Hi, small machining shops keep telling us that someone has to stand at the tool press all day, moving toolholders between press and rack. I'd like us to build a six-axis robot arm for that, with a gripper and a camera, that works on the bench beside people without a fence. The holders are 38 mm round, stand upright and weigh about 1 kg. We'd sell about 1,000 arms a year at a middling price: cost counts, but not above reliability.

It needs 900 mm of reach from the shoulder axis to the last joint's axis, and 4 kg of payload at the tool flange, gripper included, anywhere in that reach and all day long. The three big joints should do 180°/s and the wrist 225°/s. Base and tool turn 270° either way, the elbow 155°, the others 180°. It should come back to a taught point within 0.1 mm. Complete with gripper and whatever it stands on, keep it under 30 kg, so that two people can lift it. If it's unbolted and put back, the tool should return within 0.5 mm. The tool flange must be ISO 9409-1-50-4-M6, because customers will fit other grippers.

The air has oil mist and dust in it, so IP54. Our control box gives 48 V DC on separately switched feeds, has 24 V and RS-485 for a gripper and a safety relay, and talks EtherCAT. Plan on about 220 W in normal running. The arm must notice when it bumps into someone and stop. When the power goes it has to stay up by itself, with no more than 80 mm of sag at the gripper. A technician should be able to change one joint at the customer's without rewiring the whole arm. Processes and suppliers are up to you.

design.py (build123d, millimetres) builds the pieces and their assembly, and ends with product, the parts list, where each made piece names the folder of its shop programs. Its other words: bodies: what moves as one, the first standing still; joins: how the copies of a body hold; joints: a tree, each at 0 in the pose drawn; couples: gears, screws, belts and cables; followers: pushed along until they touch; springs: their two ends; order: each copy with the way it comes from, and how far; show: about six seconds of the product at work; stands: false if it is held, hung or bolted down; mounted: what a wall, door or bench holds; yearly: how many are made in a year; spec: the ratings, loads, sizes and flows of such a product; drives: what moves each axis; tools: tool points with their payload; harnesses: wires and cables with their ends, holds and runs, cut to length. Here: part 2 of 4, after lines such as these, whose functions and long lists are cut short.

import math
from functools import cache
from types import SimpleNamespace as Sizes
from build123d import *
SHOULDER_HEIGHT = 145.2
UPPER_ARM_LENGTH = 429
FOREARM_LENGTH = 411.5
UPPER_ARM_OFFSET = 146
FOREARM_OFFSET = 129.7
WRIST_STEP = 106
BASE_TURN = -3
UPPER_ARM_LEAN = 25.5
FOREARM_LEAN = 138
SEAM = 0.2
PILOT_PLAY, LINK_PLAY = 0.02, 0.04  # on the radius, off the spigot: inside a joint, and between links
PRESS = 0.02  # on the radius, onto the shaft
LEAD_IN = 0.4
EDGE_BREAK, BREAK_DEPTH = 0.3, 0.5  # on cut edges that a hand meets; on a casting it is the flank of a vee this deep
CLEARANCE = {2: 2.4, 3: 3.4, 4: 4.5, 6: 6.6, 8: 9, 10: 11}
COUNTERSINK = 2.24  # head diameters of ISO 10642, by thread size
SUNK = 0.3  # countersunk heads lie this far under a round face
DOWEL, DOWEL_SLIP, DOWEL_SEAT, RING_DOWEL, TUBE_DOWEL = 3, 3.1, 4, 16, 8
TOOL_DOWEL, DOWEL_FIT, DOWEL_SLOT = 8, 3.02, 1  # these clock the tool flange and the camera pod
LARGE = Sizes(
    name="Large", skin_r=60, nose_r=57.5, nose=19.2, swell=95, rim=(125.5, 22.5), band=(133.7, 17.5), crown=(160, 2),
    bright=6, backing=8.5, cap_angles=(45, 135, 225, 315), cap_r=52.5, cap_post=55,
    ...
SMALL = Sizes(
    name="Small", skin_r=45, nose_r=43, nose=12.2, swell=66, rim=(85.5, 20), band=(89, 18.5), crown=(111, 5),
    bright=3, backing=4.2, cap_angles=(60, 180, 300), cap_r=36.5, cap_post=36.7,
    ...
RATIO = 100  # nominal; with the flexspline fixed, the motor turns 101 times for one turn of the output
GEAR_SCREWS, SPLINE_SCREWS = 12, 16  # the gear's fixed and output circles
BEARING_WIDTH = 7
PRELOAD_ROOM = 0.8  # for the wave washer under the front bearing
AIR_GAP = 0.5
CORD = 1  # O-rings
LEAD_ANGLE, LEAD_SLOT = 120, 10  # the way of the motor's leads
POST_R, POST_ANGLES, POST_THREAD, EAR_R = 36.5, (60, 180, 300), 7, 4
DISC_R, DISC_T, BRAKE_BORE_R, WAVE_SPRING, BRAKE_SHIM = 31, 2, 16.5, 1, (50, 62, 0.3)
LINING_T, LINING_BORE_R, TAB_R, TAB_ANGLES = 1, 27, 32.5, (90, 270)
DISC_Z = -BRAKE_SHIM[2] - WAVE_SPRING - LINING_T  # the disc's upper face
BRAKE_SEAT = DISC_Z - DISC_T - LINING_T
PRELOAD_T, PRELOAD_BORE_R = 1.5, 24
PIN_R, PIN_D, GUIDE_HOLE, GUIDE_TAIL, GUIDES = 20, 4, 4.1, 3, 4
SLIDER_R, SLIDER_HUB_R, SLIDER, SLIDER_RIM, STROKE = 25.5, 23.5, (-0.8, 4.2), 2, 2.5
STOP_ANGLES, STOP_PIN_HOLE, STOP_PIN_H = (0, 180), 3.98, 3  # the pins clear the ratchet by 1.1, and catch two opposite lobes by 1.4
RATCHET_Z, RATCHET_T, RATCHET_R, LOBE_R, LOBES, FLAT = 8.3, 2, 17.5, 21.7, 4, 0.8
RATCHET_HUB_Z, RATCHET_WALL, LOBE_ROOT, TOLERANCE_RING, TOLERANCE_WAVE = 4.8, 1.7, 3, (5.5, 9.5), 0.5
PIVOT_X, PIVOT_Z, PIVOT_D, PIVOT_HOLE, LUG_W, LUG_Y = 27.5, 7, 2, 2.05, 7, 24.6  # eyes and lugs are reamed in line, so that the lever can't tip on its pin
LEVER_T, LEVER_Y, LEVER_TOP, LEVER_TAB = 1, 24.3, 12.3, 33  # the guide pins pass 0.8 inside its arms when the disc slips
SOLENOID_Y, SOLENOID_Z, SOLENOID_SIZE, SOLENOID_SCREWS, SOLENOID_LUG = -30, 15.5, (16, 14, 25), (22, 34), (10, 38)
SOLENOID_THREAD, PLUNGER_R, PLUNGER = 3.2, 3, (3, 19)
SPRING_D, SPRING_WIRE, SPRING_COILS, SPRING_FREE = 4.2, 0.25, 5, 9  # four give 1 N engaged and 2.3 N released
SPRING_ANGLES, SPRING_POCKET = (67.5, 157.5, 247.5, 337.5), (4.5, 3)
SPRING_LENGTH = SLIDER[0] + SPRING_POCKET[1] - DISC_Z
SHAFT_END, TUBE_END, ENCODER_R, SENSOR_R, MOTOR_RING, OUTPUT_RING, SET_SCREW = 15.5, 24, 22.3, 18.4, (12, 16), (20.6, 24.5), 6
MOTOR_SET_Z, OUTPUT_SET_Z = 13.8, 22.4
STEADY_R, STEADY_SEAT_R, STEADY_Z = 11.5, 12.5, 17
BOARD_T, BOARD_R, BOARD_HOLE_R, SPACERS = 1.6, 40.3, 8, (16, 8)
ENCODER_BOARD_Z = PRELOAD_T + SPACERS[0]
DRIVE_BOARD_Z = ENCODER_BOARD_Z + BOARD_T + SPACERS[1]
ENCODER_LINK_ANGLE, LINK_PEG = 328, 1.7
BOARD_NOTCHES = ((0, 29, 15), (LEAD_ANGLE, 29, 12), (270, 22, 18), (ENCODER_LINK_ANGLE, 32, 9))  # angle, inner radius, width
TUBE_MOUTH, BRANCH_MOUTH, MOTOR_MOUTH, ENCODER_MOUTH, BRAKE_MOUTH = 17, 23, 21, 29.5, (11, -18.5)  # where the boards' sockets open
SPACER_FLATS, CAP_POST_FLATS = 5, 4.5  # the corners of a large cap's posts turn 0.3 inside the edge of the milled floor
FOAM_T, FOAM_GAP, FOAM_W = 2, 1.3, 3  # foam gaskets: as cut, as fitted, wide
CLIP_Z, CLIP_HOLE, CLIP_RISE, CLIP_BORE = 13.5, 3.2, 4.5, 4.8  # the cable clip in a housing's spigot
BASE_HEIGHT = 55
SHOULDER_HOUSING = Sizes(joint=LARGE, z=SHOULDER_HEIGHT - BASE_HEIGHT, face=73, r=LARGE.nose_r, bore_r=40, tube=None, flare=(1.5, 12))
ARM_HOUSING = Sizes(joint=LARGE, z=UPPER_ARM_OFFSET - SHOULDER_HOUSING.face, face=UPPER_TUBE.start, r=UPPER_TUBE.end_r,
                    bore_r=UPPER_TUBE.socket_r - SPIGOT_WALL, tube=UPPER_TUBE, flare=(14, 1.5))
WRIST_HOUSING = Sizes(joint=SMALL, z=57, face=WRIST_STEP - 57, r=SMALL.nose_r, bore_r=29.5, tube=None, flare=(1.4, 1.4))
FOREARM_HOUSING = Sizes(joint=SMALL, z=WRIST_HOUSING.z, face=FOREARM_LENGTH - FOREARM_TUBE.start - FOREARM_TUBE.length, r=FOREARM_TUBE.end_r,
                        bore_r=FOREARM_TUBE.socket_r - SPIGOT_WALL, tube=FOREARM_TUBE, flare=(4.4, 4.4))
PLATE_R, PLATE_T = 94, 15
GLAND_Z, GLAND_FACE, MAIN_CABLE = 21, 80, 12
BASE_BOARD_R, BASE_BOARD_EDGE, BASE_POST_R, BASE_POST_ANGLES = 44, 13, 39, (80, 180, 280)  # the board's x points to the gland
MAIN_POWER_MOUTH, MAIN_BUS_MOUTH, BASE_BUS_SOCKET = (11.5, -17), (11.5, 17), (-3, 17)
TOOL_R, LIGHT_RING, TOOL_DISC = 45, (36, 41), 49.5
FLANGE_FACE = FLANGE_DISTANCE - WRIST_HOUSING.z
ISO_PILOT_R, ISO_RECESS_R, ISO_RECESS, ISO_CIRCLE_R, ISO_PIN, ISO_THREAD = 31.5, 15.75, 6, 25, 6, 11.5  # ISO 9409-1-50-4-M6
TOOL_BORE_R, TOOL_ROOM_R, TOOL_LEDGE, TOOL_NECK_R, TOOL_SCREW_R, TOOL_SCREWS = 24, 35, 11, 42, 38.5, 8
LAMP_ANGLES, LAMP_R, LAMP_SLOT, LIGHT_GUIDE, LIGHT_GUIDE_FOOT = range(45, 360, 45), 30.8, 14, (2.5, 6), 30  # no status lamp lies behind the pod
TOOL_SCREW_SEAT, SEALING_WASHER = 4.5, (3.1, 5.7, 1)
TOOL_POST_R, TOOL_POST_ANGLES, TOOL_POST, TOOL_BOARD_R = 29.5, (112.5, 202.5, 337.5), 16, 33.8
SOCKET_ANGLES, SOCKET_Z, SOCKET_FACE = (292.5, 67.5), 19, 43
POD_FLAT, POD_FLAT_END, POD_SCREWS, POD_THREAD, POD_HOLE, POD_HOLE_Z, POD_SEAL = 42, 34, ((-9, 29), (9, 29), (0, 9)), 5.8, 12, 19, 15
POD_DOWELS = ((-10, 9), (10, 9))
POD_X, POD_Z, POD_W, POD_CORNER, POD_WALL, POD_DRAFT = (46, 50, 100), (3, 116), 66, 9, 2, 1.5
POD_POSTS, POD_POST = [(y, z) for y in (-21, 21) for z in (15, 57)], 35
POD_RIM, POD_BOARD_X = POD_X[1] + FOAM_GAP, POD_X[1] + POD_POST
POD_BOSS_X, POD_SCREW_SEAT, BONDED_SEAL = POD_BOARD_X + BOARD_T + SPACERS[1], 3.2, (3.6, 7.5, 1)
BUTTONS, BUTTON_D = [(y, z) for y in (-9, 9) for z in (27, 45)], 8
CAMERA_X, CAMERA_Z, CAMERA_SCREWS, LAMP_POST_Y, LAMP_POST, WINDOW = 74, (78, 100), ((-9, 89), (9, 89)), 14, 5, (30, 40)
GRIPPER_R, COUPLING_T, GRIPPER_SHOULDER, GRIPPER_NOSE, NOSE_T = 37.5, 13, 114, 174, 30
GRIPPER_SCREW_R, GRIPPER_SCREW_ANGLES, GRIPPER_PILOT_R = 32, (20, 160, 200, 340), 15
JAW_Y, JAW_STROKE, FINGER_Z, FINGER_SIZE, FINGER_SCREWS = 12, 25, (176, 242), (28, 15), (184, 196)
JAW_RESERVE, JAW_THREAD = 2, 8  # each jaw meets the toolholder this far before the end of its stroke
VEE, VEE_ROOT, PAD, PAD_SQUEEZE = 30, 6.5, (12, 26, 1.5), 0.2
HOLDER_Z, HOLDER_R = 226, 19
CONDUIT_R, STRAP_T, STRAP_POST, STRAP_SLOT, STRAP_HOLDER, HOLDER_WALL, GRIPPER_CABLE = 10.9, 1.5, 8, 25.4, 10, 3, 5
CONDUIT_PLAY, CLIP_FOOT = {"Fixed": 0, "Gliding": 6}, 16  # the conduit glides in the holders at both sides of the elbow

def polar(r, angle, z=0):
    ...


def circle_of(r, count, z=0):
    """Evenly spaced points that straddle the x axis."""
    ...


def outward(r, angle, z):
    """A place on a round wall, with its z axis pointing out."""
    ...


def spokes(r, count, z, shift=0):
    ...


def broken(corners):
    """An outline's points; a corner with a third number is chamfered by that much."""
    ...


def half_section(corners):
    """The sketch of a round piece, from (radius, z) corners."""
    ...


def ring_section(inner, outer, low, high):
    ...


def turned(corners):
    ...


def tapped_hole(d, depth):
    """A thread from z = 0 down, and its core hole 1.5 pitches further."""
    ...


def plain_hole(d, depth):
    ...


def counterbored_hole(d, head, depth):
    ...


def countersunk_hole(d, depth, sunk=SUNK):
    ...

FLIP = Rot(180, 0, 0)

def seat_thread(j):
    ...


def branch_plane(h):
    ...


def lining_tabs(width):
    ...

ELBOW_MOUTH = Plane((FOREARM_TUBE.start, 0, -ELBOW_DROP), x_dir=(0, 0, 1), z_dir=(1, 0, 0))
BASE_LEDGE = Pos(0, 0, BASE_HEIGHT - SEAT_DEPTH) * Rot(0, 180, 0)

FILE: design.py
def make_bearing_washer(j):
    return turned(ring_section(j.bearing_r - 2.5, j.bearing_r - 0.4, j.bearings[0] - PRELOAD_ROOM, j.bearings[0]))  # the room of its waves as fitted


def make_o_ring(r):
    with BuildPart() as ring:
        Torus(r, CORD / 2)
    return ring.part


def make_stator(j):
    bore, (low, high) = j.rotor_r + AIR_GAP, j.stack
    return turned([(bore, low), (bore + 1.5, low), (bore + 1.5, low - j.overhang, 1), (j.winding_r, low - j.overhang, 1), (j.winding_r, low), (j.stator_r, low),
                   (j.stator_r, high, 0.3), (j.winding_r, high), (j.winding_r, high + j.overhang, 0.5), (bore + 1.5, high + j.overhang, 1), (bore + 1.5, high), (bore, high)])


def make_rotor(j):
    return turned([(j.rotor_seat_r, j.stack[0], 0.3), (j.rotor_r, j.stack[0]), (j.rotor_r, j.stack[1]), (j.rotor_seat_r, j.stack[1])])


def encoder_ring(corners, bore_r, screw_z):
    """A lip stops it on the end of its shaft, and a set screw from +y holds it."""
    with BuildPart() as ring:
        revolve(half_section(corners), Axis.Z)
        with Locations(outward(ENCODER_R, 90, screw_z)):
            add(plain_hole(2, ENCODER_R - bore_r + 1), mode=Mode.SUBTRACT)
    return ring.part


def make_motor_encoder_ring(j):
    bore, (low, high) = j.ratchet_seat_r, MOTOR_RING
    return encoder_ring([(bore, low, 0.3), (ENCODER_R, low), (ENCODER_R, high), (j.shaft_bore_r, high), (j.shaft_bore_r, SHAFT_END), (bore, SHAFT_END)], bore, MOTOR_SET_Z)


def make_output_encoder_ring(j):
    bore, (low, high) = j.tube_seat_r, OUTPUT_RING
    return encoder_ring([(bore, STEADY_Z, 0.3), (STEADY_R, STEADY_Z, 0.3), (STEADY_R, low), (ENCODER_R, low), (ENCODER_R, high), (j.tube_bore_r, high, 0.3),
                         (j.tube_bore_r, TUBE_END), (bore, TUBE_END)], bore, OUTPUT_SET_Z)


def open_ring(inner, outer, height):
    with BuildPart() as ring:
        with BuildSketch():
            Circle(outer)
            Circle(inner, mode=Mode.SUBTRACT)
            Rectangle(30, 3, align=(Align.MIN, Align.CENTER), mode=Mode.SUBTRACT)
        extrude(amount=height)
    return ring.part


def make_circlip(j):
    return open_ring(j.groove_r, j.ratchet_seat_r + 2.8, j.circlip)


def make_snap_ring(j):
    return open_ring(j.snap_r, j.snap_r + 1.5 * j.circlip, j.circlip)


def make_tolerance_ring(j):
    """It carries the brake's torque, 2.6 N m at most, and slips at 4 to 7: if the brake drops at speed, the pins feel no more than that while the disc is run up."""
    return open_ring(j.ratchet_seat_r - TOLERANCE_WAVE, j.ratchet_seat_r + 2 * PRESS, TOLERANCE_RING[1] - TOLERANCE_RING[0])  # the room of its waves


BUSH_LENGTH, GROMMET_LIP, BUSH_BORE, TOOL_LINK_BORE = 5, 1, 4.4, 2.9  # the link to the tool has no wires for motors


def make_cable_bush(j):
    """A split rubber bush that grips the wires in the mouth of the cable tube."""
    r = BUSH_BORE / 2
    return turned([(r, 0, 0.6), (j.tube_bore_r, 0, 0.5), (j.tube_bore_r, BUSH_LENGTH, 0.5), (r, BUSH_LENGTH, 0.6)])  # without its slit


def make_board_grommet(bore):
    """Split, in the drive board's middle: it keeps the twist from the plugs, and the wires from the turning tube."""
    r, rim, low, high = bore / 2, BOARD_HOLE_R + 0.8, -GROMMET_LIP, BOARD_T + GROMMET_LIP
    return turned([(r, low, 0.4), (rim, low, 0.6), (rim, 0), (BOARD_HOLE_R, 0), (BOARD_HOLE_R, BOARD_T), (rim, BOARD_T), (rim, high, 0.3), (r + 3.5, high), (r, 1)])  # without its slit


def make_cable_clip():
    """A wrap-round clip that closes on the wires; its ribbed stud is pushed into a hole under z = 0."""
    with BuildPart() as clip:
        with BuildSketch(Plane.YZ):
            Rectangle(4, CLIP_RISE, align=(Align.CENTER, Align.MIN))
            with Locations((0, CLIP_RISE)):
                Circle(CLIP_BORE / 2 + 1)
                Circle(CLIP_BORE / 2, mode=Mode.SUBTRACT)
        extrude(amount=2.5, both=True)
        revolve(half_section([(0, 0), (CLIP_HOLE / 2 + 0.04, 0), (CLIP_HOLE / 2 + 0.04, -6, 0.5), (0, -6)]), Axis.Z)
    return clip.part  # without its ribs and catch


def make_wrist_clip():
    """A cable saddle whose pliant foot lies down on the round housing. It is bonded to the roughened coat with two-part acrylic: a pull of 100 N gives 0.5 MPa."""
    with BuildPart() as clip:
        with BuildSketch(Plane.YZ):
            with Locations((0, CLIP_RISE)):
                Circle(CLIP_RISE)
                Circle(GRIPPER_CABLE / 2, mode=Mode.SUBTRACT)
        extrude(amount=3, both=True)
        revolve(half_section([(0, -0.4), (CLIP_FOOT / 2, -0.4), (CLIP_FOOT / 2, 1.2, 0.5), (0, 1.2)]), Axis.Z)
    return clip.part  # its locking strap is drawn as a closed eye


# The brake

def make_brake_disc():
    with BuildPart() as disc:
        with BuildSketch():
            Circle(DISC_R)
            Circle(BRAKE_BORE_R, mode=Mode.SUBTRACT)
            with Locations(circle_of(PIN_R, GUIDES)):
                Circle(GUIDE_TAIL / 2, mode=Mode.SUBTRACT)
        extrude(amount=DISC_T)
    return disc.part


def make_brake_lining():
    """Of resin-bonded friction sheet, 0.35 to 0.45 on dry steel. One lies on each side of the disc; its tabs key it to the housing, so that nothing slips on the casting or the wave spring."""
    with BuildPart() as lining:
        with BuildSketch():
            Circle(DISC_R)
            add(lining_tabs(LEAD_SLOT - 2 * SEAM))
            Circle(LINING_BORE_R, mode=Mode.SUBTRACT)
        extrude(amount=LINING_T)
    return lining.part


def make_brake_wave_spring():
    return turned(ring_section(LINING_BORE_R, DISC_R - 0.5, -0.2, WAVE_SPRING))  # the room of its waves, drawn into the lining that it presses


def sliding_plate_section():
    low, high = SLIDER
    return [(BRAKE_BORE_R, low, 0.3), (SLIDER_HUB_R, low, 0.3), (SLIDER_HUB_R, high - SLIDER_RIM), (SLIDER_R, high - SLIDER_RIM), (SLIDER_R, high, 0.3), (BRAKE_BORE_R, high, 0.3)]


def make_sliding_plate():
    """Its hub has reamed holes for the guide pins and the stop pins, and a pocket for each spring."""
    with BuildPart() as plate:
        revolve(half_section(sliding_plate_section()), Axis.Z)
        with Locations(circle_of(PIN_R, GUIDES)):
            Hole(GUIDE_HOLE / 2)
        with Locations([polar(PIN_R, a) for a in STOP_ANGLES]):
            Hole(STOP_PIN_HOLE / 2)
        with Locations([Pos(polar(PIN_R, a, SLIDER[0])) * FLIP for a in SPRING_ANGLES]):
            add(plain_hole(*SPRING_POCKET), mode=Mode.SUBTRACT)
    return plate.part


def ratchet_outline():
    with BuildSketch() as outline:
        Circle(RATCHET_R)
        with PolarLocations(RATCHET_R - 2, LOBES, 45):
            Polygon((0, -4), (LOBE_R - RATCHET_R + 1.9, -2), (LOBE_R - RATCHET_R + 1.9, 2), (0, 4), align=None)
        fillet([v for v in outline.vertices() if abs(v.Y) > 1 and Vector(v).length < RATCHET_R + 1], LOBE_ROOT)
        fillet([v for v in outline.vertices() if Vector(v).length > LOBE_R - 0.5], 1)
    return outline.sketch


def ratchet_hub_section(j, stock=0):
    bore, hub, top = j.ratchet_seat_r - stock, j.ratchet_seat_r + RATCHET_WALL, RATCHET_Z + RATCHET_T
    return [(bore, top), (bore, RATCHET_HUB_Z, LEAD_IN + stock), (hub, RATCHET_HUB_Z), (hub, top)]


def make_ratchet(j):
    """Its hub is pressed over the tolerance ring."""
    with BuildPart() as ratchet:
        extrude(Pos(0, 0, RATCHET_Z) * ratchet_outline(), amount=RATCHET_T)
        Hole(j.ratchet_seat_r)
        revolve(half_section(ratchet_hub_section(j)), Axis.Z)
    return ratchet.part


def bend_section(x, y, z, t, side, up):
    """A quarter bend of inner radius t about the line (y, z), in the quadrant that side and up give."""
    with BuildSketch(Plane.YZ.offset(x)) as bend:
        with Locations((y, z)):
            Circle(2 * t)
            Circle(t, mode=Mode.SUBTRACT)
            Rectangle(3 * t, 3 * t, align=[Align.MIN if way > 0 else Align.MAX for way in (side, up)], mode=Mode.INTERSECT)
    return bend.sketch


SOLENOID_WALL = SOLENOID_Y - SOLENOID_SIZE[1] / 2


def preload_plate_face():
    """The part of the preload plate that stays flat: a ring with three ears and the roots of three lugs."""
    with BuildSketch() as face:
        Circle(DISC_R)
        with Locations([Rot(0, 0, a) * Pos(POST_R - 5, 0) for a in POST_ANGLES]):
            SlotCenterToCenter(10, 2 * EAR_R)
        with Locations((PIVOT_X, 0)):
            Rectangle(LUG_W, 2 * (LUG_Y - PRELOAD_T))
        Rectangle(SOLENOID_LUG[0], -SOLENOID_WALL - PRELOAD_T, align=(Align.CENTER, Align.MAX))
        Circle(PRELOAD_BORE_R, mode=Mode.SUBTRACT)
        with Locations([polar(POST_R, a) for a in POST_ANGLES]):
            Circle(CLEARANCE[3] / 2, mode=Mode.SUBTRACT)
    return face.sketch


def make_preload_plate():
    """It squeezes the wave spring onto the brake disc, and carries the lever's pivot and the solenoid."""
    t, (wall, top) = PRELOAD_T, SOLENOID_LUG
    with BuildPart() as plate:
        extrude(preload_plate_face(), amount=t)
        for x, width, y, height in ((PIVOT_X, LUG_W, LUG_Y, PIVOT_Z + LUG_W / 2), (PIVOT_X, LUG_W, -LUG_Y, PIVOT_Z + LUG_W / 2), (0, wall, SOLENOID_WALL, top)):
            side = math.copysign(1, y)
            extrude(bend_section(x, y - side * t, 2 * t, t, side, -1), amount=width / 2, both=True)
            with Locations((x, y + side * t / 2, 2 * t)):
                Box(width, t, height - 2 * t, align=(Align.CENTER, Align.CENTER, Align.MIN))
        with BuildSketch(Plane.XZ):
            with Locations((PIVOT_X, PIVOT_Z)):
                Circle(PIVOT_HOLE / 2)
            with Locations([(0, z) for z in SOLENOID_SCREWS]):
                Circle(CLEARANCE[2] / 2)
        extrude(amount=BOARD_R, both=True, mode=Mode.SUBTRACT)
    return plate.part


def lever_arm_outline(tab):
    """(x, z) round one arm: the eye, the nose that presses the sliding plate, and the root of the solenoid's tab."""
    root, nose, half = LEVER_TOP - 2 * LEVER_T, SLIDER[1], LUG_W / 2
    tip = [(-half, root), (half, root), (half, root - 0.6)] if tab else [(-half, root - 0.6)]
    return [(PIVOT_X - half, root), (PIVOT_X + half, root), (PIVOT_X + half, nose), (PIVOT_X - half, nose), (PIVOT_X - half - 2, nose + STROKE),
            (half, nose + STROKE), (0.5, nose), (-0.5, nose), (-half, nose + STROKE), *tip, (PIVOT_X - half, root - 0.6)]


def make_brake_lever():
    t, root = LEVER_T, LEVER_TOP - 2 * LEVER_T
    with BuildPart() as lever:
        with Locations((PIVOT_X, 0, LEVER_TOP - t / 2)):
            Box(LUG_W, 2 * (LEVER_Y - 2 * t), t)
        for side in (1, -1):
            extrude(bend_section(PIVOT_X, side * (LEVER_Y - 2 * t), root, t, side, 1), amount=LUG_W / 2, both=True)
            with BuildSketch(Plane.XZ.offset(-side * (LEVER_Y - t / 2))):
                Polygon(*lever_arm_outline(side < 0)[::-1], align=None)
                with Locations((PIVOT_X, PIVOT_Z)):
                    Circle(PIVOT_HOLE / 2, mode=Mode.SUBTRACT)
            extrude(amount=t / 2, both=True)
        extrude(bend_section(0, -LEVER_Y - t, root, t, 1, 1), amount=LUG_W / 2, both=True)
        with Locations((0, -LEVER_Y - t, LEVER_TOP - t / 2)):
            Box(LUG_W, LEVER_TAB - LEVER_Y - t, t, align=(Align.CENTER, Align.MAX, Align.CENTER))
    return lever.part


PIVOT_GRIP = 2 * (LUG_Y + PRELOAD_T) + 0.3


def make_pivot_pin():
    r = PIVOT_D / 2
    return turned([(0, 1), (2 * r, 1), (2 * r, 0), (r, 0), (r, -PIVOT_GRIP), (0.75, -PIVOT_GRIP), (0.75, -PIVOT_GRIP - 0.45), (r, -PIVOT_GRIP - 0.45),
                   (r, -PIVOT_GRIP - 1.5, 0.3), (0, -PIVOT_GRIP - 1.5)])


def make_pivot_clip():
    with BuildPart() as clip:
        with BuildSketch():
            Circle(2)
            Circle(0.75, mode=Mode.SUBTRACT)
            Rectangle(3, 1.28, align=(Align.MIN, Align.CENTER), mode=Mode.SUBTRACT)
        extrude(amount=0.4)
    return clip.part


def make_guide_pin():
    """A shoulder rivet, drawn as set under the brake disc; its head stops the sliding plate."""
    top, r, tail = SLIDER[1] + STROKE - DISC_Z, PIN_D / 2, GUIDE_TAIL / 2
    return turned([(0, -DISC_T - 0.6), (r, -DISC_T - 0.6, 0.3), (r, -DISC_T), (tail, -DISC_T), (tail, 0), (r, 0), (r, top), (r + 0.5, top), (r + 0.5, top + 0.8, 0.3), (0, top + 0.8)])


def make_stop_pin():
    r, low, top = PIN_D / 2, SLIDER[0], SLIDER[1] + STOP_PIN_H
    return turned([(0, low - 0.5), (r + 0.7, low - 0.5), (r + 0.7, low), (r, low), (r, top, 0.2), (0, top)])


def make_brake_spring():
    return turned(ring_section(SPRING_D / 2 - SPRING_WIRE, SPRING_D / 2, 0, SPRING_LENGTH))


def make_solenoid():
    """At 24 W its 1100 ampere-turns push with 3.4 N across the open gap; after 0.1 s it is held with 1 W."""
    (width, depth, height), bore, (low, high) = SOLENOID_SIZE, PLUNGER_R + 0.05, PLUNGER
    with BuildPart() as frame:
        Box(width, depth, height, align=(Align.CENTER, Align.CENTER, Align.MIN))
        revolve(half_section([(0, 0), (0.85, 0), (0.85, low), (bore, low), (bore, high + STROKE), (0, high + STROKE)]), Axis.Z, mode=Mode.SUBTRACT)
        with Locations([Pos(0, -depth / 2, z - SOLENOID_Z) * Rot(90, 0, 0) for z in SOLENOID_SCREWS]):
            add(plain_hole(2, SOLENOID_THREAD), mode=Mode.SUBTRACT)
    return frame.part


def make_plunger():
    tip, (low, high) = LEVER_TOP - SOLENOID_Z, PLUNGER
    return turned([(0, tip), (0.8, tip, 0.5), (0.8, low), (PLUNGER_R, low), (PLUNGER_R, high), (0, high)])


# Boards

def link_pegs(mouth, middle=0):
    """The two pegs of an eight-way Nano-Fit socket that opens toward +x."""
    return [(mouth - 3.2, middle + y) for y in (-3.75, 3.75)]


def make_base_board():
    with BuildPart() as board:
        with BuildSketch():
            Circle(BASE_BOARD_R)
            Circle(BOARD_HOLE_R, mode=Mode.SUBTRACT)
            with Locations((BASE_BOARD_EDGE, 0)):
                Rectangle(BASE_BOARD_R, 2 * BASE_BOARD_R, align=(Align.MIN, Align.CENTER), mode=Mode.SUBTRACT)
            with Locations([polar(BASE_POST_R, a) for a in BASE_POST_ANGLES]):
                Circle(1.6, mode=Mode.SUBTRACT)
            with Locations(link_pegs(-TUBE_MOUTH) + link_pegs(*MAIN_POWER_MOUTH)):
                Circle(LINK_PEG / 2, mode=Mode.SUBTRACT)
        extrude(amount=BOARD_T)
    return board.part


def make_joint_board(bore_r):
    with BuildPart() as board:
        with BuildSketch():
            Circle(BOARD_R)
            Circle(bore_r, mode=Mode.SUBTRACT)
            for angle, inner, width in BOARD_NOTCHES:
                with Locations(Rot(0, 0, angle) * Pos(inner + 10, 0)):
                    RectangleRounded(20, width, 1.5, mode=Mode.SUBTRACT)
            with Locations([polar(POST_R, a) for a in POST_ANGLES]):
                Circle(1.6, mode=Mode.SUBTRACT)
        extrude(amount=BOARD_T)
    return board.part


def make_encoder_board():
    return make_joint_board(STEADY_SEAT_R)


def make_drive_board():
    with BuildPart() as board:
        add(make_joint_board(BOARD_HOLE_R))
        with Locations(link_pegs(-TUBE_MOUTH) + link_pegs(BRANCH_MOUTH)):
            Hole(LINK_PEG / 2)
        with Locations(polar(MOTOR_MOUTH - 4.6, LEAD_ANGLE)):  # peg of the Micro-Fit 3.0 socket
            Hole(1.5)
    return board.part


def make_tool_board():
    with BuildPart() as board:
        with BuildSketch():
            Circle(TOOL_BOARD_R)
            Circle(BOARD_HOLE_R, mode=Mode.SUBTRACT)
            with Locations([Rot(0, 0, a) * Pos(TOOL_BOARD_R + 3, 0) for a in (0, *SOCKET_ANGLES)]):
                RectangleRounded(22, 10, 1.5, mode=Mode.SUBTRACT)
            with Locations([polar(TOOL_POST_R, a) for a in TOOL_POST_ANGLES]):
                Circle(1.6, mode=Mode.SUBTRACT)
        extrude(amount=BOARD_T)
    return board.part


def make_key_board():
    """In the pod's frame: x along the tool axis, y across."""
    with BuildPart() as board:
        with BuildSketch():
            with Locations(((POD_POSTS[0][1] + POD_POSTS[1][1]) / 2, 0)):
                RectangleRounded(50, 50, 3)
            with Locations([(z, y) for y, z in POD_POSTS]):
                Circle(1.6, mode=Mode.SUBTRACT)
        extrude(amount=BOARD_T)
    return board.part


def make_lamp_board():
    with BuildPart() as board:
        with BuildSketch():
            RectangleRounded(32, 54, 3)
            Circle(8, mode=Mode.SUBTRACT)
            with Locations((0, LAMP_POST_Y), (0, -LAMP_POST_Y)):
                Circle(1.6, mode=Mode.SUBTRACT)
        extrude(amount=BOARD_T)
    return board.part


# Tool end

def tool_body_section():
    return [(TOOL_BORE_R, SMALL.spigot), (SMALL.spigot_r, SMALL.spigot), (SMALL.spigot_r, SEAM, 0.3), (TOOL_R, SEAM, 2), (TOOL_R, LIGHT_RING[0], EDGE_BREAK),
            (TOOL_NECK_R, LIGHT_RING[0]), (TOOL_NECK_R, LIGHT_RING[1], 0.3), (TOOL_ROOM_R, LIGHT_RING[1], 0.3), (TOOL_ROOM_R, TOOL_LEDGE), (TOOL_BORE_R, TOOL_LEDGE, 1)]


def on_pod(x, y, z):
    """A place in the tool's frame whose z axis points away from the tool axis, toward the keys."""
    return Plane((x, y, z), x_dir=(0, 0, 1), z_dir=(1, 0, 0)).location


TOOL_DOWELS = [Pos(TOOL_SCREW_R, 0, LIGHT_RING[1]), *[on_pod(POD_FLAT, y, z) for y, z in POD_DOWELS]]


def make_tool_body():
    with BuildPart() as body:
        revolve(half_section(tool_body_section()).rotate(Axis.Z, 165), Axis.Z)
        with Locations([FLIP * Pos(at) for at in circle_of(SMALL.seat_r, SMALL.ring_screws, -SMALL.spigot)]):
            add(tapped_hole(3, seat_thread(SMALL)), mode=Mode.SUBTRACT)
        with Locations(FLIP * Pos(polar(SMALL.seat_r, SMALL.dowel_angle, -SMALL.spigot))):
            add(plain_hole(DOWEL, DOWEL_SEAT + 1), mode=Mode.SUBTRACT)
        with Locations(circle_of(TOOL_SCREW_R, TOOL_SCREWS, LIGHT_RING[1]) + [polar(TOOL_POST_R, a, TOOL_LEDGE) for a in TOOL_POST_ANGLES]):
            add(tapped_hole(3, 7), mode=Mode.SUBTRACT)
        with Locations(TOOL_DOWELS):
            add(plain_hole(DOWEL, DOWEL_SEAT + 1), mode=Mode.SUBTRACT)
        # Slots for the light ring's guides
        with BuildSketch(Plane.XY.offset(LIGHT_RING[0] + 0.5)):
            with Locations([Rot(0, 0, a) * Pos(TOOL_SCREW_R, 0) for a in LAMP_ANGLES]):
                Rectangle(12, LAMP_SLOT)
        extrude(amount=6, mode=Mode.SUBTRACT)
        with Locations((POD_FLAT, 0, 0)):
            Box(TOOL_R, TOOL_R, POD_FLAT_END, align=(Align.MIN, Align.CENTER, Align.MIN), mode=Mode.SUBTRACT)
        with Locations([on_pod(POD_FLAT, y, z) for y, z in POD_SCREWS]):
            add(tapped_hole(3, POD_THREAD), mode=Mode.SUBTRACT)
        with Locations(on_pod(POD_FLAT, 0, POD_HOLE_Z)):
            add(plain_hole(POD_HOLE, 10), mode=Mode.SUBTRACT)
        with Locations([outward(SOCKET_FACE, a, SOCKET_Z) for a in SOCKET_ANGLES]):
            add(turned([(0, 3), (6.5, 3), (6.5, 0), (4, 0), (4, -10), (0, -10)]), mode=Mode.SUBTRACT)
    return body.part


def light_ring_section():
    low, high = LIGHT_RING[0] + 0.8 * CORD, LIGHT_RING[1] - 0.8 * CORD
    return [(TOOL_NECK_R + 0.15, low), (TOOL_R, low), (TOOL_R - 0.1, high), (TOOL_NECK_R + 0.25, high)]


def make_light_ring():
    """A polished guide stands over each pair of lamps; its 45 degree face turns their light outward, and its fan spreads it in the frosted ring."""
    (t, width), low = LIGHT_GUIDE, light_ring_section()[0][1]
    fan = [(LAMP_R - t / 2, width / 2), (LAMP_R + t / 2, width / 2), (TOOL_NECK_R + 0.5, LAMP_SLOT / 2 - SEAM)]
    with BuildPart() as guide:
        with BuildSketch(Plane.XY.offset(low)):
            Polygon(*[(x, -y) for x, y in fan], *fan[::-1], align=None)
        extrude(amount=t, taper=1.5)
        with BuildSketch(Plane.XY.offset(low)):
            with Locations((LAMP_R, 0)):
                Rectangle(t, width)
        extrude(amount=LIGHT_GUIDE_FOOT - low, taper=1.5)
        split(bisect_by=Plane((LAMP_R - t / 2, 0, low), z_dir=(-1, 0, 1)), keep=Keep.BOTTOM)
    with BuildPart() as ring:
        revolve(half_section(light_ring_section()), Axis.Z)
        with Locations([Rot(0, 0, a) for a in LAMP_ANGLES]):
            add(guide.part)
    return ring.part


def tool_flange_section():
    seat, pilot = LIGHT_RING[1], TOOL_ROOM_R - PILOT_PLAY
    return [(0, seat - 1.5), (pilot, seat - 1.5, 0.3), (pilot, seat), (TOOL_R, seat, EDGE_BREAK), (TOOL_R, TOOL_DISC, 1.5), (ISO_PILOT_R - 0.01, TOOL_DISC),
            (ISO_PILOT_R - 0.01, FLANGE_FACE, 0.5), (ISO_RECESS_R, FLANGE_FACE, 0.5), (ISO_RECESS_R, FLANGE_FACE - ISO_RECESS), (0, FLANGE_FACE - ISO_RECESS)]


def make_tool_flange():
    """ISO 9409-1-50-4-M6."""
    with BuildPart() as flange:
        revolve(half_section(tool_flange_section()), Axis.Z)
        with Locations(circle_of(TOOL_SCREW_R, TOOL_SCREWS, TOOL_DISC)):
            add(counterbored_hole(3, TOOL_SCREW_SEAT, 10), mode=Mode.SUBTRACT)
        with Locations(circle_of(ISO_CIRCLE_R, 4, FLANGE_FACE)):
            add(tapped_hole(6, ISO_THREAD), mode=Mode.SUBTRACT)
        with Locations((-ISO_CIRCLE_R, 0, FLANGE_FACE)):
            add(plain_hole(ISO_PIN, 7), mode=Mode.SUBTRACT)
        # The pilot centres it, and a dowel in this slot ties its pin hole to J6's zero
        with BuildSketch(TOOL_DOWELS[0]):
            SlotCenterToCenter(DOWEL_SLOT, DOWEL_FIT)
        extrude(amount=TOOL_DOWEL - DOWEL_SEAT + 0.5, mode=Mode.SUBTRACT)
    return flange.part


def make_tool_socket():
    return turned([(0, -9), (4, -9), (4, 0), (5.5, 0), (5.5, 2.5), (3.5, 2.5), (3.5, -2), (0, -2)])


def make_socket_cap():
    return turned([(0, -1.5), (3.5, -1.5), (3.5, 2.5), (5.5, 2.5), (5.5, 6.5, 1), (0, 6.5)])


# The camera pod is built in its own frame: x along the tool axis, z away from it.

def pod_outline(inset=0):
    with BuildSketch() as outline:
        with Locations((sum(POD_Z) / 2, 0)):
            RectangleRounded(POD_Z[1] - POD_Z[0] - 2 * inset, POD_W - 2 * inset, POD_CORNER - inset)
    return outline.sketch


def pod_foot():
    with BuildSketch() as outline:
        with Locations((POD_HOLE_Z, 0)):
            RectangleRounded(29, 28, 4)
    return outline.sketch


def make_pod_tray():
    with BuildPart() as tray:
        extrude(Pos(0, 0, POD_X[0]) * pod_outline(), amount=POD_X[1] - POD_X[0])
        extrude(Pos(0, 0, POD_FLAT) * pod_foot(), amount=POD_X[0] - POD_FLAT)
        with Locations([(z, y) for y, z in POD_SCREWS]):
            Hole(CLEARANCE[3] / 2)
        with Locations([Pos(z, y, POD_X[0]) * FLIP for y, z in CAMERA_SCREWS]):
            add(countersunk_hole(3, POD_X[1] - POD_X[0]), mode=Mode.SUBTRACT)
        with Locations([(z, y) for y, z in POD_POSTS]):
            Hole(1.5)
        with Locations((POD_HOLE_Z, 0)):
            Hole(POD_HOLE / 2)
        with Locations(Pos(POD_HOLE_Z, 0, POD_FLAT) * FLIP):
            add(plain_hole(POD_SEAL, 0.8 * CORD), mode=Mode.SUBTRACT)
        # A hole and a slot for the dowels that keep the camera's calibration
        with BuildSketch(Plane.XY.offset(POD_FLAT)):
            with Locations(POD_DOWELS[0][::-1]):
                Circle(DOWEL_FIT / 2)
            with Locations(POD_DOWELS[1][::-1]):
                SlotCenterToCenter(DOWEL_SLOT, DOWEL_FIT, rotation=90)
        extrude(amount=TOOL_DOWEL - DOWEL_SEAT + 1, mode=Mode.SUBTRACT)
    return tray.part


def make_pod_gasket():
    with BuildPart() as gasket:
        extrude(pod_outline() - pod_outline(FOAM_W), amount=FOAM_T)
    return gasket.part


def pod_body(wall=0):
    with BuildPart() as body:
        extrude(Pos(0, 0, POD_X[1]) * pod_outline(wall), amount=POD_X[2] - POD_X[1] - wall, taper=POD_DRAFT)
        fillet(body.faces().sort_by(Axis.Z)[-1].edges(), 6 - wall)
        if wall:
            with Locations([(z, y, POD_BOSS_X) for y, z in POD_POSTS]):
                Cone(5.3, 5.5, 5, align=(Align.CENTER, Align.CENTER, Align.MIN), mode=Mode.SUBTRACT)
        else:
            # A shallow panel in each cheek
            for side in (1, -1):
                cheek = Plane((0, side * (POD_W / 2 - 0.6), POD_X[1]), x_dir=(1, 0, 0), z_dir=(0, side, math.tan(math.radians(POD_DRAFT))))
                with BuildSketch(cheek):
                    Polygon(*[(x, -side * z) for x, z in ((58, 12), (102, 12), (104, 60), (56, 60))][::-side], align=None)
                extrude(amount=2, mode=Mode.SUBTRACT)
    return body.part


def pod_window():
    with BuildPart() as opening:
        with BuildSketch(Plane.YZ.offset(POD_Z[1] - 6)):
            with Locations((0, CAMERA_X)):
                RectangleRounded(WINDOW[1], WINDOW[0], 5)
        extrude(amount=40, taper=-2)
    return opening.part


def pod_holes():
    keys = [Pos(z, y, POD_X[2]) * turned([(0, -POD_WALL), (BUTTON_D / 2 + 0.3, -POD_WALL), (BUTTON_D / 2 + 0.4, 0.1), (0, 0.1)]) for y, z in BUTTONS]
    r, end = BONDED_SEAL[1] / 2, POD_BOSS_X - POD_X[2]
    seat = turned([(0, end), (1.7, end), (1.75, -POD_SCREW_SEAT), (r + 0.15, -POD_SCREW_SEAT), (r + 0.3, 0.1), (0, 0.1)])
    return keys + [Pos(z, y, POD_X[2]) * seat for y, z in POD_POSTS]


def make_pod_cover():
    with BuildPart() as cover:
        add(pod_body())
        add(pod_body(POD_WALL), mode=Mode.SUBTRACT)
        add(pod_window(), mode=Mode.SUBTRACT)
        add(pod_holes(), mode=Mode.SUBTRACT)
        split(bisect_by=Plane.XY.offset(POD_RIM), keep=Keep.TOP)
    return cover.part


def make_camera_window():
    with BuildPart() as pane:
        with BuildSketch():
            RectangleRounded(WINDOW[0] + 7, WINDOW[1] + 7, 4)
        extrude(amount=2)
    return pane.part


def button_section():
    """A thimble that stands on the key board; its shoulder seals on the cover, and its stem ends just above the switch."""
    roof, r = POD_X[2] - POD_WALL - POD_BOARD_X - BOARD_T, BUTTON_D / 2
    return [(5.4, 0), (6.6, 0), (6.3, roof + 0.3), (r, roof), (r - 0.1, roof + 3, 0.6), (0, roof + 3), (0, 2.2), (1.5, 2.2), (1.9, roof - 0.9), (5.1, roof - 0.9)]


def make_button():
    return turned(button_section())


def make_camera():
    with BuildPart() as camera:
        with Locations((POD_X[1], 0, CAMERA_Z[0])):
            Box(CAMERA_X + 15 - POD_X[1], 35, CAMERA_Z[1] - CAMERA_Z[0], align=(Align.MIN, Align.CENTER, Align.MIN))
        with Locations((CAMERA_X, 0, CAMERA_Z[1])):
            add(turned([(0, 0), (7, 0), (7, 9), (5.5, 9), (4, 7.5), (0, 8.2)]))
        with Locations([(CAMERA_X, y, CAMERA_Z[1]) for y in (-LAMP_POST_Y, LAMP_POST_Y)]):
            add(plain_hole(3, 6), mode=Mode.SUBTRACT)
        with Locations([on_pod(POD_X[1], y, z) * FLIP for y, z in CAMERA_SCREWS]):
            add(plain_hole(3, 6), mode=Mode.SUBTRACT)
    return camera.part


# Gripper

COUPLING_FACE = FLANGE_FACE + COUPLING_T

def coupling_section():
    pilot = ISO_RECESS_R - PILOT_PLAY
    return [(0, FLANGE_FACE - 4), (pilot, FLANGE_FACE - 4, 0.5), (pilot, FLANGE_FACE), (GRIPPER_R, FLANGE_FACE, 1), (GRIPPER_R, COUPLING_FACE, 0.5),
            (GRIPPER_PILOT_R, COUPLING_FACE, 0.5), (GRIPPER_PILOT_R, COUPLING_FACE - 4), (0, COUPLING_FACE - 4)]


def make_gripper_coupling():
    """Its back fits ISO 9409-1-50-4-M6."""
    with BuildPart() as coupling:
        revolve(half_section(coupling_section()), Axis.Z)
        with Locations(circle_of(ISO_CIRCLE_R, 4, COUPLING_FACE)):
            add(counterbored_hole(6, 6.5, COUPLING_T), mode=Mode.SUBTRACT)
        with Locations((-ISO_CIRCLE_R, 0, COUPLING_FACE)):
            add(plain_hole(ISO_PIN + 0.2, COUPLING_T), mode=Mode.SUBTRACT)
        with Locations([polar(GRIPPER_SCREW_R, a, COUPLING_FACE) for a in GRIPPER_SCREW_ANGLES]):
            add(tapped_hole(4, 9), mode=Mode.SUBTRACT)
    return coupling.part


def jaw_track(play):
    """The T-slot in the gripper's nose, across y."""
    with BuildSketch(Plane.XZ) as track:
        with Locations((0, GRIPPER_NOSE - 9)):
            Rectangle(22 + 2 * play, 8 + 2 * play)
            Rectangle(16 + 2 * play, 12, align=(Align.CENTER, Align.MIN))
    return track.sketch


def make_gripper_body():
    with BuildPart() as body:
        revolve(half_section([(0, COUPLING_FACE - 3), (GRIPPER_PILOT_R - PILOT_PLAY, COUPLING_FACE - 3, 0.5), (GRIPPER_PILOT_R - PILOT_PLAY, COUPLING_FACE),
                              (GRIPPER_R, COUPLING_FACE, 0.5), (GRIPPER_R, GRIPPER_SHOULDER, 4), (0, GRIPPER_SHOULDER)]), Axis.Z)
        with BuildSketch(Plane.XY.offset(GRIPPER_SHOULDER - 12)):
            RectangleRounded(NOSE_T, 2 * GRIPPER_R - 7, 6)
        with BuildSketch(Plane.XY.offset(GRIPPER_SHOULDER + 14)):
            RectangleRounded(NOSE_T, 2 * GRIPPER_R + 2, 4)
        loft()
        extrude(body.faces().sort_by(Axis.Z)[-1], amount=GRIPPER_NOSE - GRIPPER_SHOULDER - 14)
        extrude(jaw_track(0.05), amount=JAW_Y + JAW_STROKE - JAW_RESERVE, both=True, mode=Mode.SUBTRACT)
        with Locations([polar(GRIPPER_SCREW_R, a, GRIPPER_SHOULDER) for a in GRIPPER_SCREW_ANGLES]):
            add(counterbored_hole(4, GRIPPER_SHOULDER - COUPLING_FACE - 28, 50), mode=Mode.SUBTRACT)
    return body.part


def make_gripper_jaw():
    with BuildPart() as jaw:
        extrude(Pos(0, JAW_Y, 0) * jaw_track(0), amount=JAW_Y - JAW_RESERVE - 0.5, dir=(0, -1, 0))
        extrude(jaw.faces().sort_by(Axis.Z)[-1], amount=FINGER_SCREWS[1] + 3 - GRIPPER_NOSE)
        with Locations([outward(JAW_Y, 90, z) for z in FINGER_SCREWS]):
            add(plain_hole(4, JAW_THREAD), mode=Mode.SUBTRACT)
    return jaw.part


PAD_SEAT = HOLDER_R + PAD[2] - PAD_SQUEEZE
PAD_PLACES = [Pos(HOLDER_Z, 0) * Plane(polar(PAD_SEAT, a), x_dir=polar(1, a + 90), z_dir=-polar(1, a)).location for a in (90 - VEE, 90 + VEE)]


def finger_outline():
    """In the plane across the toolholder: x along the tool axis. Its vee takes two pads."""
    back, apex, slope = JAW_Y + FINGER_SIZE[1], PAD_SEAT / math.cos(math.radians(VEE)), math.tan(math.radians(VEE))
    with BuildSketch() as outline:
        Polygon(*broken([(FINGER_Z[0], JAW_Y), (HOLDER_Z - (apex - JAW_Y) / slope, JAW_Y), (HOLDER_Z, apex), (FINGER_Z[1], apex - (FINGER_Z[1] - HOLDER_Z) * slope),
                         (FINGER_Z[1], back, 4), (FINGER_Z[0], back, 2)]), align=None)
        fillet(outline.vertices().sort_by_distance((HOLDER_Z, apex, 0))[0], VEE_ROOT)
    return outline.sketch


def make_finger():
    with BuildPart() as finger:
        extrude(finger_outline(), amount=FINGER_SIZE[0] / 2, both=True)
        with Locations([Pos(x, JAW_Y + FINGER_SIZE[1], 0) * Rot(-90, 0, 0) for x in FINGER_SCREWS]):
            add(counterbored_hole(4, 10, FINGER_SIZE[1]), mode=Mode.SUBTRACT)
    return finger.part


def make_finger_pad():
    """Four of them hold 90 N along an oily toolholder at 130 N of grip."""
    with BuildPart() as pad:
        with BuildSketch():
            RectangleRounded(PAD[0], PAD[1], 2)
        extrude(amount=PAD[2])
    return pad.part


def make_toolholder():
    return turned([(0, -50), (HOLDER_R, -50, 1.5), (HOLDER_R, 72), (HOLDER_R - 2, 72), (HOLDER_R - 2, 76), (HOLDER_R, 76), (HOLDER_R, 86, 2), (11, 86), (9, 96),
                   (8, 96), (8, 130, 1), (0, 130)])  # the cutter is drawn in its cap, 2 thick


# Standard parts

def make_screw(d, length, head="cap"):
    r, rim = d / 2, {2: 1.9, 3: 2.75, 4: 3.5, 6: 5, 10: 8}[d]
    top, key, corners = {"cap": (d, 0.8 * d, [(r, 0), (rim, 0), (rim, d, 0.1 * d)]),
                         "button": (0.55 * d, 0.65 * d, [(r, 0), (0.95 * d, 0), (0.95 * d, 0.1 * d), (0.75 * d, 0.35 * d), (0.42 * d, 0.55 * d)]),
                         "low": (0.8 * d - 0.4, 0.65 * d, [(r, 0), (rim, 0), (rim, 0.8 * d - 0.4, 0.1 * d)]),
                         "pan": (0.8 * d, 0.65 * d, [(r, 0), (d, 0), (d, 0.35 * d), (0.6 * d, 0.8 * d)]), "set": (0, 0.45 * d, [(r, 0)]),
                         "sunk": (0, 0.63 * d, [(r, r - COUNTERSINK * r), (COUNTERSINK * r, 0)])}[head]
    with BuildPart() as screw:
        revolve(half_section([(0, -length), (r, -length, 0.1 * d), *corners, (0, top)]), Axis.Z)
        with BuildSketch(Plane.XY.offset(top)):
            RegularPolygon(key / 2, 6, major_radius=False)
        extrude(amount=-0.45 * d, mode=Mode.SUBTRACT)
    return screw.part


def spacer_thread(length):
    return min(length - 0.8, 8)


def make_spacer(length, stud=6, flats=SPACER_FLATS):
    """A hexagon spacer with an M3 stud below and an M3 thread above."""
    with BuildPart() as spacer:
        with BuildSketch():
            RegularPolygon(flats / 2, 6, major_radius=False, rotation=30)
        extrude(amount=length)
        Cylinder(1.5, stud, align=(Align.CENTER, Align.CENTER, Align.MAX))
        with Locations((0, 0, length)):
            add(plain_hole(3, spacer_thread(length)), mode=Mode.SUBTRACT)
    return spacer.part


def make_washer(bore, outside, thickness):
    return turned(ring_section(bore / 2, outside / 2, 0, thickness))


def make_dowel(d, length):
    return turned([(0, 0), (d / 2, 0, 0.3), (d / 2, length, 0.3), (0, length)])


def make_gland():
    with BuildPart() as gland:
        revolve(half_section([(0, -9), (10, -9), (10, 9), (11.5, 9), (11.5, 27, 3.5), (0, 27)]), Axis.Z)
        for low, high in ((0, 5), (10, 20)):
            with BuildSketch(Plane.XY.offset(low)):
                RegularPolygon(12, 6, major_radius=False, rotation=30)
            extrude(amount=high - low)
        Hole(MAIN_CABLE / 2)
    return gland.part


# Where the axes lie

def lean(angle):
    return Vector(math.sin(math.radians(angle)), 0, math.cos(math.radians(angle)))


def frame(origin, x, z):
    return Plane(origin, x_dir=x, z_dir=z).location


RIGHT, AWAY, UP = Vector(1, 0, 0), Vector(0, 1, 0), Vector(0, 0, 1)
SHOULDER = UP * (PLATE_T + SHOULDER_HEIGHT) + AWAY * UPPER_ARM_OFFSET
ELBOW = SHOULDER + lean(UPPER_ARM_LEAN) * UPPER_ARM_LENGTH
WRIST_1 = ELBOW - AWAY * FOREARM_OFFSET + lean(FOREARM_LEAN) * FOREARM_LENGTH
WRIST_2 = WRIST_1 + AWAY * WRIST_STEP
WRIST_3 = WRIST_2 + UP * WRIST_STEP

BASE = Pos(0, 0, PLATE_T) * Rot(0, 0, BASE_TURN)
BASE_BOARD = BASE * BASE_LEDGE * Pos(0, 0, SPACERS[0])
J1 = frame(UP * (PLATE_T + BASE_HEIGHT), AWAY, UP)
J2 = frame(SHOULDER - AWAY * ARM_HOUSING.z, lean(UPPER_ARM_LEAN), AWAY)
J3 = frame(ELBOW - AWAY * ARM_HOUSING.z, -lean(UPPER_ARM_LEAN), AWAY)
J4 = frame(WRIST_1 + AWAY * WRIST_HOUSING.z, -lean(FOREARM_LEAN), -AWAY)
J5 = frame(WRIST_2 + UP * WRIST_HOUSING.z, -AWAY, -UP)
J6 = frame(WRIST_3 + RIGHT * WRIST_HOUSING.z, -UP, -RIGHT)
BEND = frame(J3.position, lean(FOREARM_LEAN), AWAY)
UPPER_ARM = J2 * branch_plane(ARM_HOUSING).location
FOREARM = BEND * ELBOW_MOUTH.location
TOOL = J6 * FLIP
POD = TOOL * on_pod(0, 0, 0)

# Each axis: its size, its housing's frame and body, the frame and body of what its output is screwed to, its travel and its angle as drawn
AXES = [
    Sizes(name="J1", size=LARGE, at=J1, housing="Shoulder housing", body="shoulder", out=BASE * Pos(0, 0, BASE_HEIGHT), out_body="base", travel=270, angle=-BASE_TURN),
    Sizes(name="J2", size=LARGE, at=J2, housing="Arm housing", body="upper arm", out=J1 * branch_plane(SHOULDER_HOUSING).location, out_body="shoulder", travel=180, angle=UPPER_ARM_LEAN),
    Sizes(name="J3", size=LARGE, at=J3, housing="Arm housing", body="upper arm", out=BEND, out_body="forearm", travel=155, angle=FOREARM_LEAN - UPPER_ARM_LEAN),
    Sizes(name="J4", size=SMALL, at=J4, housing="Forearm housing", body="forearm", out=J5 * branch_plane(WRIST_HOUSING).location, out_body="wrist 1", travel=180, angle=FOREARM_LEAN),
    Sizes(name="J5", size=SMALL, at=J5, housing="Wrist housing", body="wrist 1", out=J6 * branch_plane(WRIST_HOUSING).location, out_body="wrist 2", travel=180, angle=90),
    Sizes(name="J6", size=SMALL, at=J6, housing="Wrist housing", body="wrist 2", out=J6, out_body="tool", travel=270, angle=180),
]

# Copies, and the order in which they go together

PLACES, BODIES, JOINS, JOINTS, COUPLES, DRIVES, SPRINGS, FOLLOWERS = {}, {"base": []}, [], [], [], [], [], []


def put(name, body, *places):
    """Notes copies of a piece, and gives their names."""
    first = len(PLACES.setdefault(name, []))
    PLACES[name] += places
    copies = [f"{name}-{first + k + 1}" for k in range(len(places))]
    BODIES.setdefault(body, []).extend(copies)
    return copies


def point(at, *local):
    return [round(v, 3) for v in (at * Pos(Vector(*local))).position]


def way(at, *local):
    return [round(v, 6) for v in (at * Pos(Vector(*local))).position - at.position]


def step(copies, at, travel, side=(0, 0, 1)):
    return {"put": copies, "from": way(at, side), "travel": travel}


def group(name, steps):
    return {"group": name, "steps": steps}


def one_by_one(name, body, places, travel=20):
    return [step(put(name, body, at), at, travel) for at in places]


def join(first, second, how):
    JOINS.append([first[0], second[0], how])


FRONT = (0, 0, -1)
TUBE_HOUSINGS = {"Arm housing": ARM_HOUSING, "Forearm housing": FOREARM_HOUSING}


def brake_pack(axis):
    """The steps that build a joint's brake, and its four small movements."""
    n, body, floor = axis.name, axis.body, axis.at * Pos(0, 0, axis.size.floor)
    guides, seats = circle_of(PIN_R, GUIDES, DISC_Z), [polar(PIN_R, a, DISC_Z) for a in SPRING_ANGLES]
    pivot = floor * Pos(PIVOT_X, LUG_Y + PRELOAD_T, PIVOT_Z) * Rot(-90, 0, 0)
    coil = floor * Pos(0, SOLENOID_Y, SOLENOID_Z)
    slipping = f"{n} brake disc"
    disc = put("Brake disc", slipping, floor * Pos(0, 0, DISC_Z - DISC_T))
    lower, upper = (put("Brake lining", body, floor * Pos(0, 0, z)) for z in (BRAKE_SEAT, DISC_Z))
    springs = put("Brake spring", slipping, *[floor * Pos(s) for s in seats])
    pins = put("Guide pin", slipping, *[floor * Pos(g) for g in guides])
    slider = put("Sliding plate", f"{n} sliding plate", floor)
    stops = put("Stop pin", f"{n} sliding plate", *[floor * Pos(polar(PIN_R, a)) for a in STOP_ANGLES])
    wave = put(f"{axis.size.name} brake wave spring", body, floor * Pos(0, 0, DISC_Z + LINING_T))
    shim, plate = put("Brake shim", body, floor * Pos(0, 0, -BRAKE_SHIM[2])), put("Preload plate", body, floor)
    lever = put("Brake lever", f"{n} brake lever", floor)
    axis.solenoid, plunger = put("Solenoid", body, coil), put("Solenoid plunger", f"{n} plunger", coil)
    for stop in stops:
        join([stop], slider, "press")  # ground to m6, it has 0.012 to 0.032 of interference in the reamed hole
    for pin in pins:
        join([pin], disc, "stake")
    swing = math.degrees(math.asin(STROKE / PIVOT_X))
    JOINTS.extend([
        {"name": f"{n} solenoid", "type": "slide", "on": body, "moves": f"{n} plunger", "at": point(coil, 0, 0, sum(PLUNGER) / 2), "axis": way(floor, UP), "range": [0, STROKE]},
        {"name": f"{n} brake lever", "type": "hinge", "on": body, "moves": f"{n} brake lever", "at": point(floor, PIVOT_X, 0, PIVOT_Z), "axis": way(floor, AWAY), "range": [0, swing]},
        {"name": f"{n} brake slip", "type": "hinge", "on": body, "moves": slipping, "at": point(floor, 0, 0, DISC_Z - DISC_T / 2), "axis": way(floor, UP), "holds_by": upper + disc},
        {"name": f"{n} brake pin", "type": "slide", "on": slipping, "moves": f"{n} sliding plate", "at": point(floor, 0, 0, sum(SLIDER) / 2), "axis": way(floor, UP), "range": [0, STROKE]}])
    FOLLOWERS.extend([{"joint": f"{n} brake lever", "between": lever + plunger, "toward": 1}, {"joint": f"{n} brake pin", "between": slider + lever, "toward": 1}])
    DRIVES.append({"joint": f"{n} solenoid", "by": axis.solenoid + plunger, "rated": 3, "peak": 3, "speed": 70})
    SPRINGS.extend({"copy": copy, "from": [slipping, point(floor, s)], "to": [f"{n} sliding plate", point(floor, s + UP * SPRING_LENGTH)]} for copy, s in zip(springs, seats))
    return [
        group(f"{n} sliding plate", [{"put": slider}, step(stops, floor, 12, FRONT)]),
        group(f"{n} brake", [
            {"put": disc}, step(upper, floor, 10), step(wave, floor, 10), step(shim, floor, 10), step(plate, floor, 10), step(springs, floor, 45), step([f"@{n} sliding plate"], floor, 45),
            step(pins, floor, 45), step(lever, floor, 40), step(put("Pivot pin", body, pivot), pivot, 60),
            step(put("Pivot clip", body, pivot * Pos(0, 0, -PIVOT_GRIP - 0.42) * Rot(0, 0, 180)), floor, 8, RIGHT), step(axis.solenoid + plunger, floor, 25),
            step(put("Solenoid screw", body, *[floor * Pos(0, SOLENOID_WALL - PRELOAD_T, z) * Rot(90, 0, 0) for z in SOLENOID_SCREWS]), floor, 8, -AWAY)]),
        step(lower, floor, 70), step([f"@{n} brake"], floor, 70)]


def joint_module(axis):
    """The steps that build one joint in its housing, up to the drive board."""
    n, j, at, out, body, out_body = axis.name, axis.size, axis.at, axis.out, axis.body, axis.out_body
    rotor_body, floor = f"{n} rotor", at * Pos(0, 0, j.floor)
    keyed = floor * Rot(0, 0, 90)  # the set screws face the low side of the housing's rim

    def fixed(name, *places):
        return put(f"{j.name} {name}", body, *(places or [at]))

    def turning(name, *places):
        return put(f"{j.name} {name}", rotor_body, *(places or [at]))

    def output(name, *places):
        return put(f"{j.name} {name}", out_body, *(places or [out]))

    def posts(length, z):
        return step(put(f"Spacer {length}", body, *[floor * Rot(0, 0, a) * Pos(POST_R, 0, z) for a in POST_ANGLES]), at, 70)

    def set_screw(on, r, z):
        place = keyed * outward(r + SET_SCREW, 90, z)
        return step(put("Encoder set screw, thread lock", on, place), place, ENCODER_R)

    housing, axis.stator, plate = put(axis.housing, body, at), fixed("stator"), fixed("bearing plate")
    shaft, wave, rotor = turning("motor shaft", keyed * Pos(0, 0, -j.floor)), turning("wave generator"), turning("rotor")
    flexspline = fixed("flexspline")
    gear = flexspline + fixed("crossed roller outer ring") + output("crossed roller inner ring") + output("circular spline")
    front, rear = (Pos(0, 0, z) for z in j.bearings)
    front_bearing = turning("bearing inner ring", at * front) + output("bearing outer ring", out * front)
    rear_bearing = turning("bearing inner ring", at * rear) + fixed("bearing outer ring", at * rear)
    flange, tube = output("output flange"), output("cable tube")
    motor_ring, output_ring = turning("motor encoder ring", keyed), output("output encoder ring", keyed)
    ratchet, tolerance_ring = turning("brake ratchet", keyed), turning("tolerance ring", floor * Pos(0, 0, TOLERANCE_RING[0]))
    axis.casting, axis.tube = housing, tube
    axis.encoder_board = put("Encoder board", body, floor * Pos(0, 0, ENCODER_BOARD_Z))
    axis.drive_board = put("Drive board", body, floor * Pos(0, 0, DRIVE_BOARD_Z))
    steady = put("Steady bush", body, floor)
    for pair in ((axis.stator, housing), (wave, shaft), (rotor, shaft), (steady, axis.encoder_board)):
        join(*pair, "glue")
    for pair in ((tube, flange), (tolerance_ring, shaft), (ratchet, tolerance_ring)):
        join(*pair, "press")
    for bearing in (front_bearing, rear_bearing):
        join(bearing, shaft, "press")  # the journals are ground 0.008 over, and drawn at their nominal size

    inward = axis in AXES[:2]
    JOINTS.extend([
        {"name": n, "type": "hinge", "on": out_body if inward else body, "moves": body if inward else out_body, "at": point(at, 0, 0, sum(j.race) / 2), "axis": way(at, UP),
         "range": [-axis.travel - axis.angle, axis.travel - axis.angle]},
        {"name": rotor_body, "type": "hinge", "on": body, "moves": rotor_body, "at": point(at, 0, 0, j.bearings[1] + BEARING_WIDTH / 2), "axis": way(at, UP)}])
    COUPLES.append({"follows": rotor_body, "drive": n, "ratio": -RATIO - 1 if inward else RATIO + 1, "between": wave + gear[-1:], "unit": True})
    DRIVES.append({"joint": n, "by": axis.stator + rotor, "rated": j.rated, "peak": j.peak, "speed": j.speed, "brake": True})

    steps = [
        group(f"{n} rotor", [{"put": shaft}, step(rear_bearing, at, 80), step(turning("snap ring", at * rear * Pos(0, 0, BEARING_WIDTH)), at, 80), step(plate, at, 80),
                             step(fixed("bearing retainer"), at, 50, FRONT), step(rotor, at, 60)]),
        group(f"{n} output", [{"put": flange}, step(tube, at, 30), step(output("bearing wave washer"), at, 130)]),
        {"put": housing}, step(axis.stator, at, 80, FRONT), step([f"@{n} rotor"], at, 110, FRONT),
        step(fixed("plate O-ring", at * Pos(0, 0, j.plate[0] - 0.4)), at, 40, FRONT), step(gear, at, 60, FRONT),
        step(fixed("gear screw, thread lock", *[at * Pos(p) * FLIP for p in circle_of(j.gear_circle_r, GEAR_SCREWS, j.race[0])]), at, 50, FRONT),
        step(wave, at, 30, FRONT), step(front_bearing, at, 15, FRONT),  # with the shaft's rear end on an anvil
        step(output("flange O-ring", out * Pos(0, 0, j.web[1] + 0.4)), at, 20, FRONT), step([f"@{n} output"], at, 130, FRONT),
        step(output("flange screw, thread lock", *[out * Pos(p) * FLIP for p in circle_of(j.spline_circle_r, SPLINE_SCREWS, j.web[0])]), at, 40, FRONT),
        *brake_pack(axis),
        step(tolerance_ring, at, 60), step(ratchet, at, 60), step(turning("circlip", floor * Pos(0, 0, RATCHET_Z + RATCHET_T)), at, 60),
        step(motor_ring, at, 60), set_screw(rotor_body, j.ratchet_seat_r - FLAT, MOTOR_SET_Z), posts(SPACERS[0], PRELOAD_T),
        step(axis.encoder_board, at, 60), step(steady, at, 60), step(output_ring, at, 60), set_screw(out_body, j.tube_seat_r - PILOT_PLAY, OUTPUT_SET_Z),
        posts(SPACERS[1], ENCODER_BOARD_Z + BOARD_T), step(axis.drive_board, at, 60), posts(SPACERS[1], DRIVE_BOARD_Z + BOARD_T)]
    axis.nuts = steps[-1]["put"]
    if j is LARGE:
        steps.append(step(put(f"Spacer {j.cap_post}", body, *[floor * Rot(0, 0, a) * Pos(j.cap_r, 0) for a in j.cap_angles]), at, 70))
    if h := TUBE_HOUSINGS.get(axis.housing):
        axis.clip_place = at * branch_plane(h).location * outward(h.bore_r - 0.1, 0, CLIP_Z) * FLIP
        axis.clip = put("Cable clip", body, axis.clip_place)
        join(axis.clip, housing, "press")
        steps.append({"put": axis.clip, "path": [way(axis.clip_place, 0, 0, 8), way(axis.clip_place, 15, 0, 0)]})
    axis.grommet = put("Tool link grommet" if out_body == "tool" else "Board grommet", body, floor * Pos(0, 0, DRIVE_BOARD_Z))
    join(axis.grommet, axis.drive_board, "press")
    steps.append(step(axis.grommet, at, 15))
    if out_body not in ("base", "tool"):  # the wires of J1 and J6, which turn furthest, run on to a grommet in the next board
        axis.bush, axis.bush_z = output("cable bush", out * Pos(0, 0, j.bush)), j.bush + BUSH_LENGTH / 2
        join(axis.bush, tube, "press")  # rubber, drawn as squeezed
        steps.append(step(axis.bush, at, 20, FRONT))
    return group(f"{n} module", steps)


def ring_steps(axis, link):
    """The joint ring goes onto the link that the axis's output is screwed to; the dowel stands through it, and clocks the output flange too."""
    j, out, body = axis.size, axis.out, axis.out_body
    dowel = put("Ring dowel", body, out * Pos(polar(j.seat_r, j.dowel_angle, -j.spigot - DOWEL_SEAT)))
    axis.ring = put(f"{j.name} joint ring", body, out)
    join(dowel, link, "press")  # m6 in a reamed hole, drawn at its nominal size
    return [step(dowel, out, 15), step(axis.ring, out, 15),
            step(put(f"{j.name} ring screw, thread lock", body, *[out * Pos(p) for p in circle_of(j.seat_r, j.ring_screws, j.lip - j.screw - SUNK)]), out, 30),
            step(put(f"{j.name} backing ring", body, out), out, 20)]


def locking_steps(axis, seal=None):
    """The radial screws between ring and output flange, and the seal that is stretched over them."""
    j, out, body = axis.size, axis.out, axis.out_body
    screws = one_by_one(f"Radial screw M{j.screw}, thread lock", body, [out * at for at in spokes(j.collar_r - SUNK, GEAR_SCREWS, j.radial_z)])
    seal = put(seal or f"{j.name} seal band", body, out)
    join(seal, axis.ring, "press")
    return [*screws, {"put": seal, "in_place": "opened"}]  # a closed ring, parked on the housing and slid over the screws
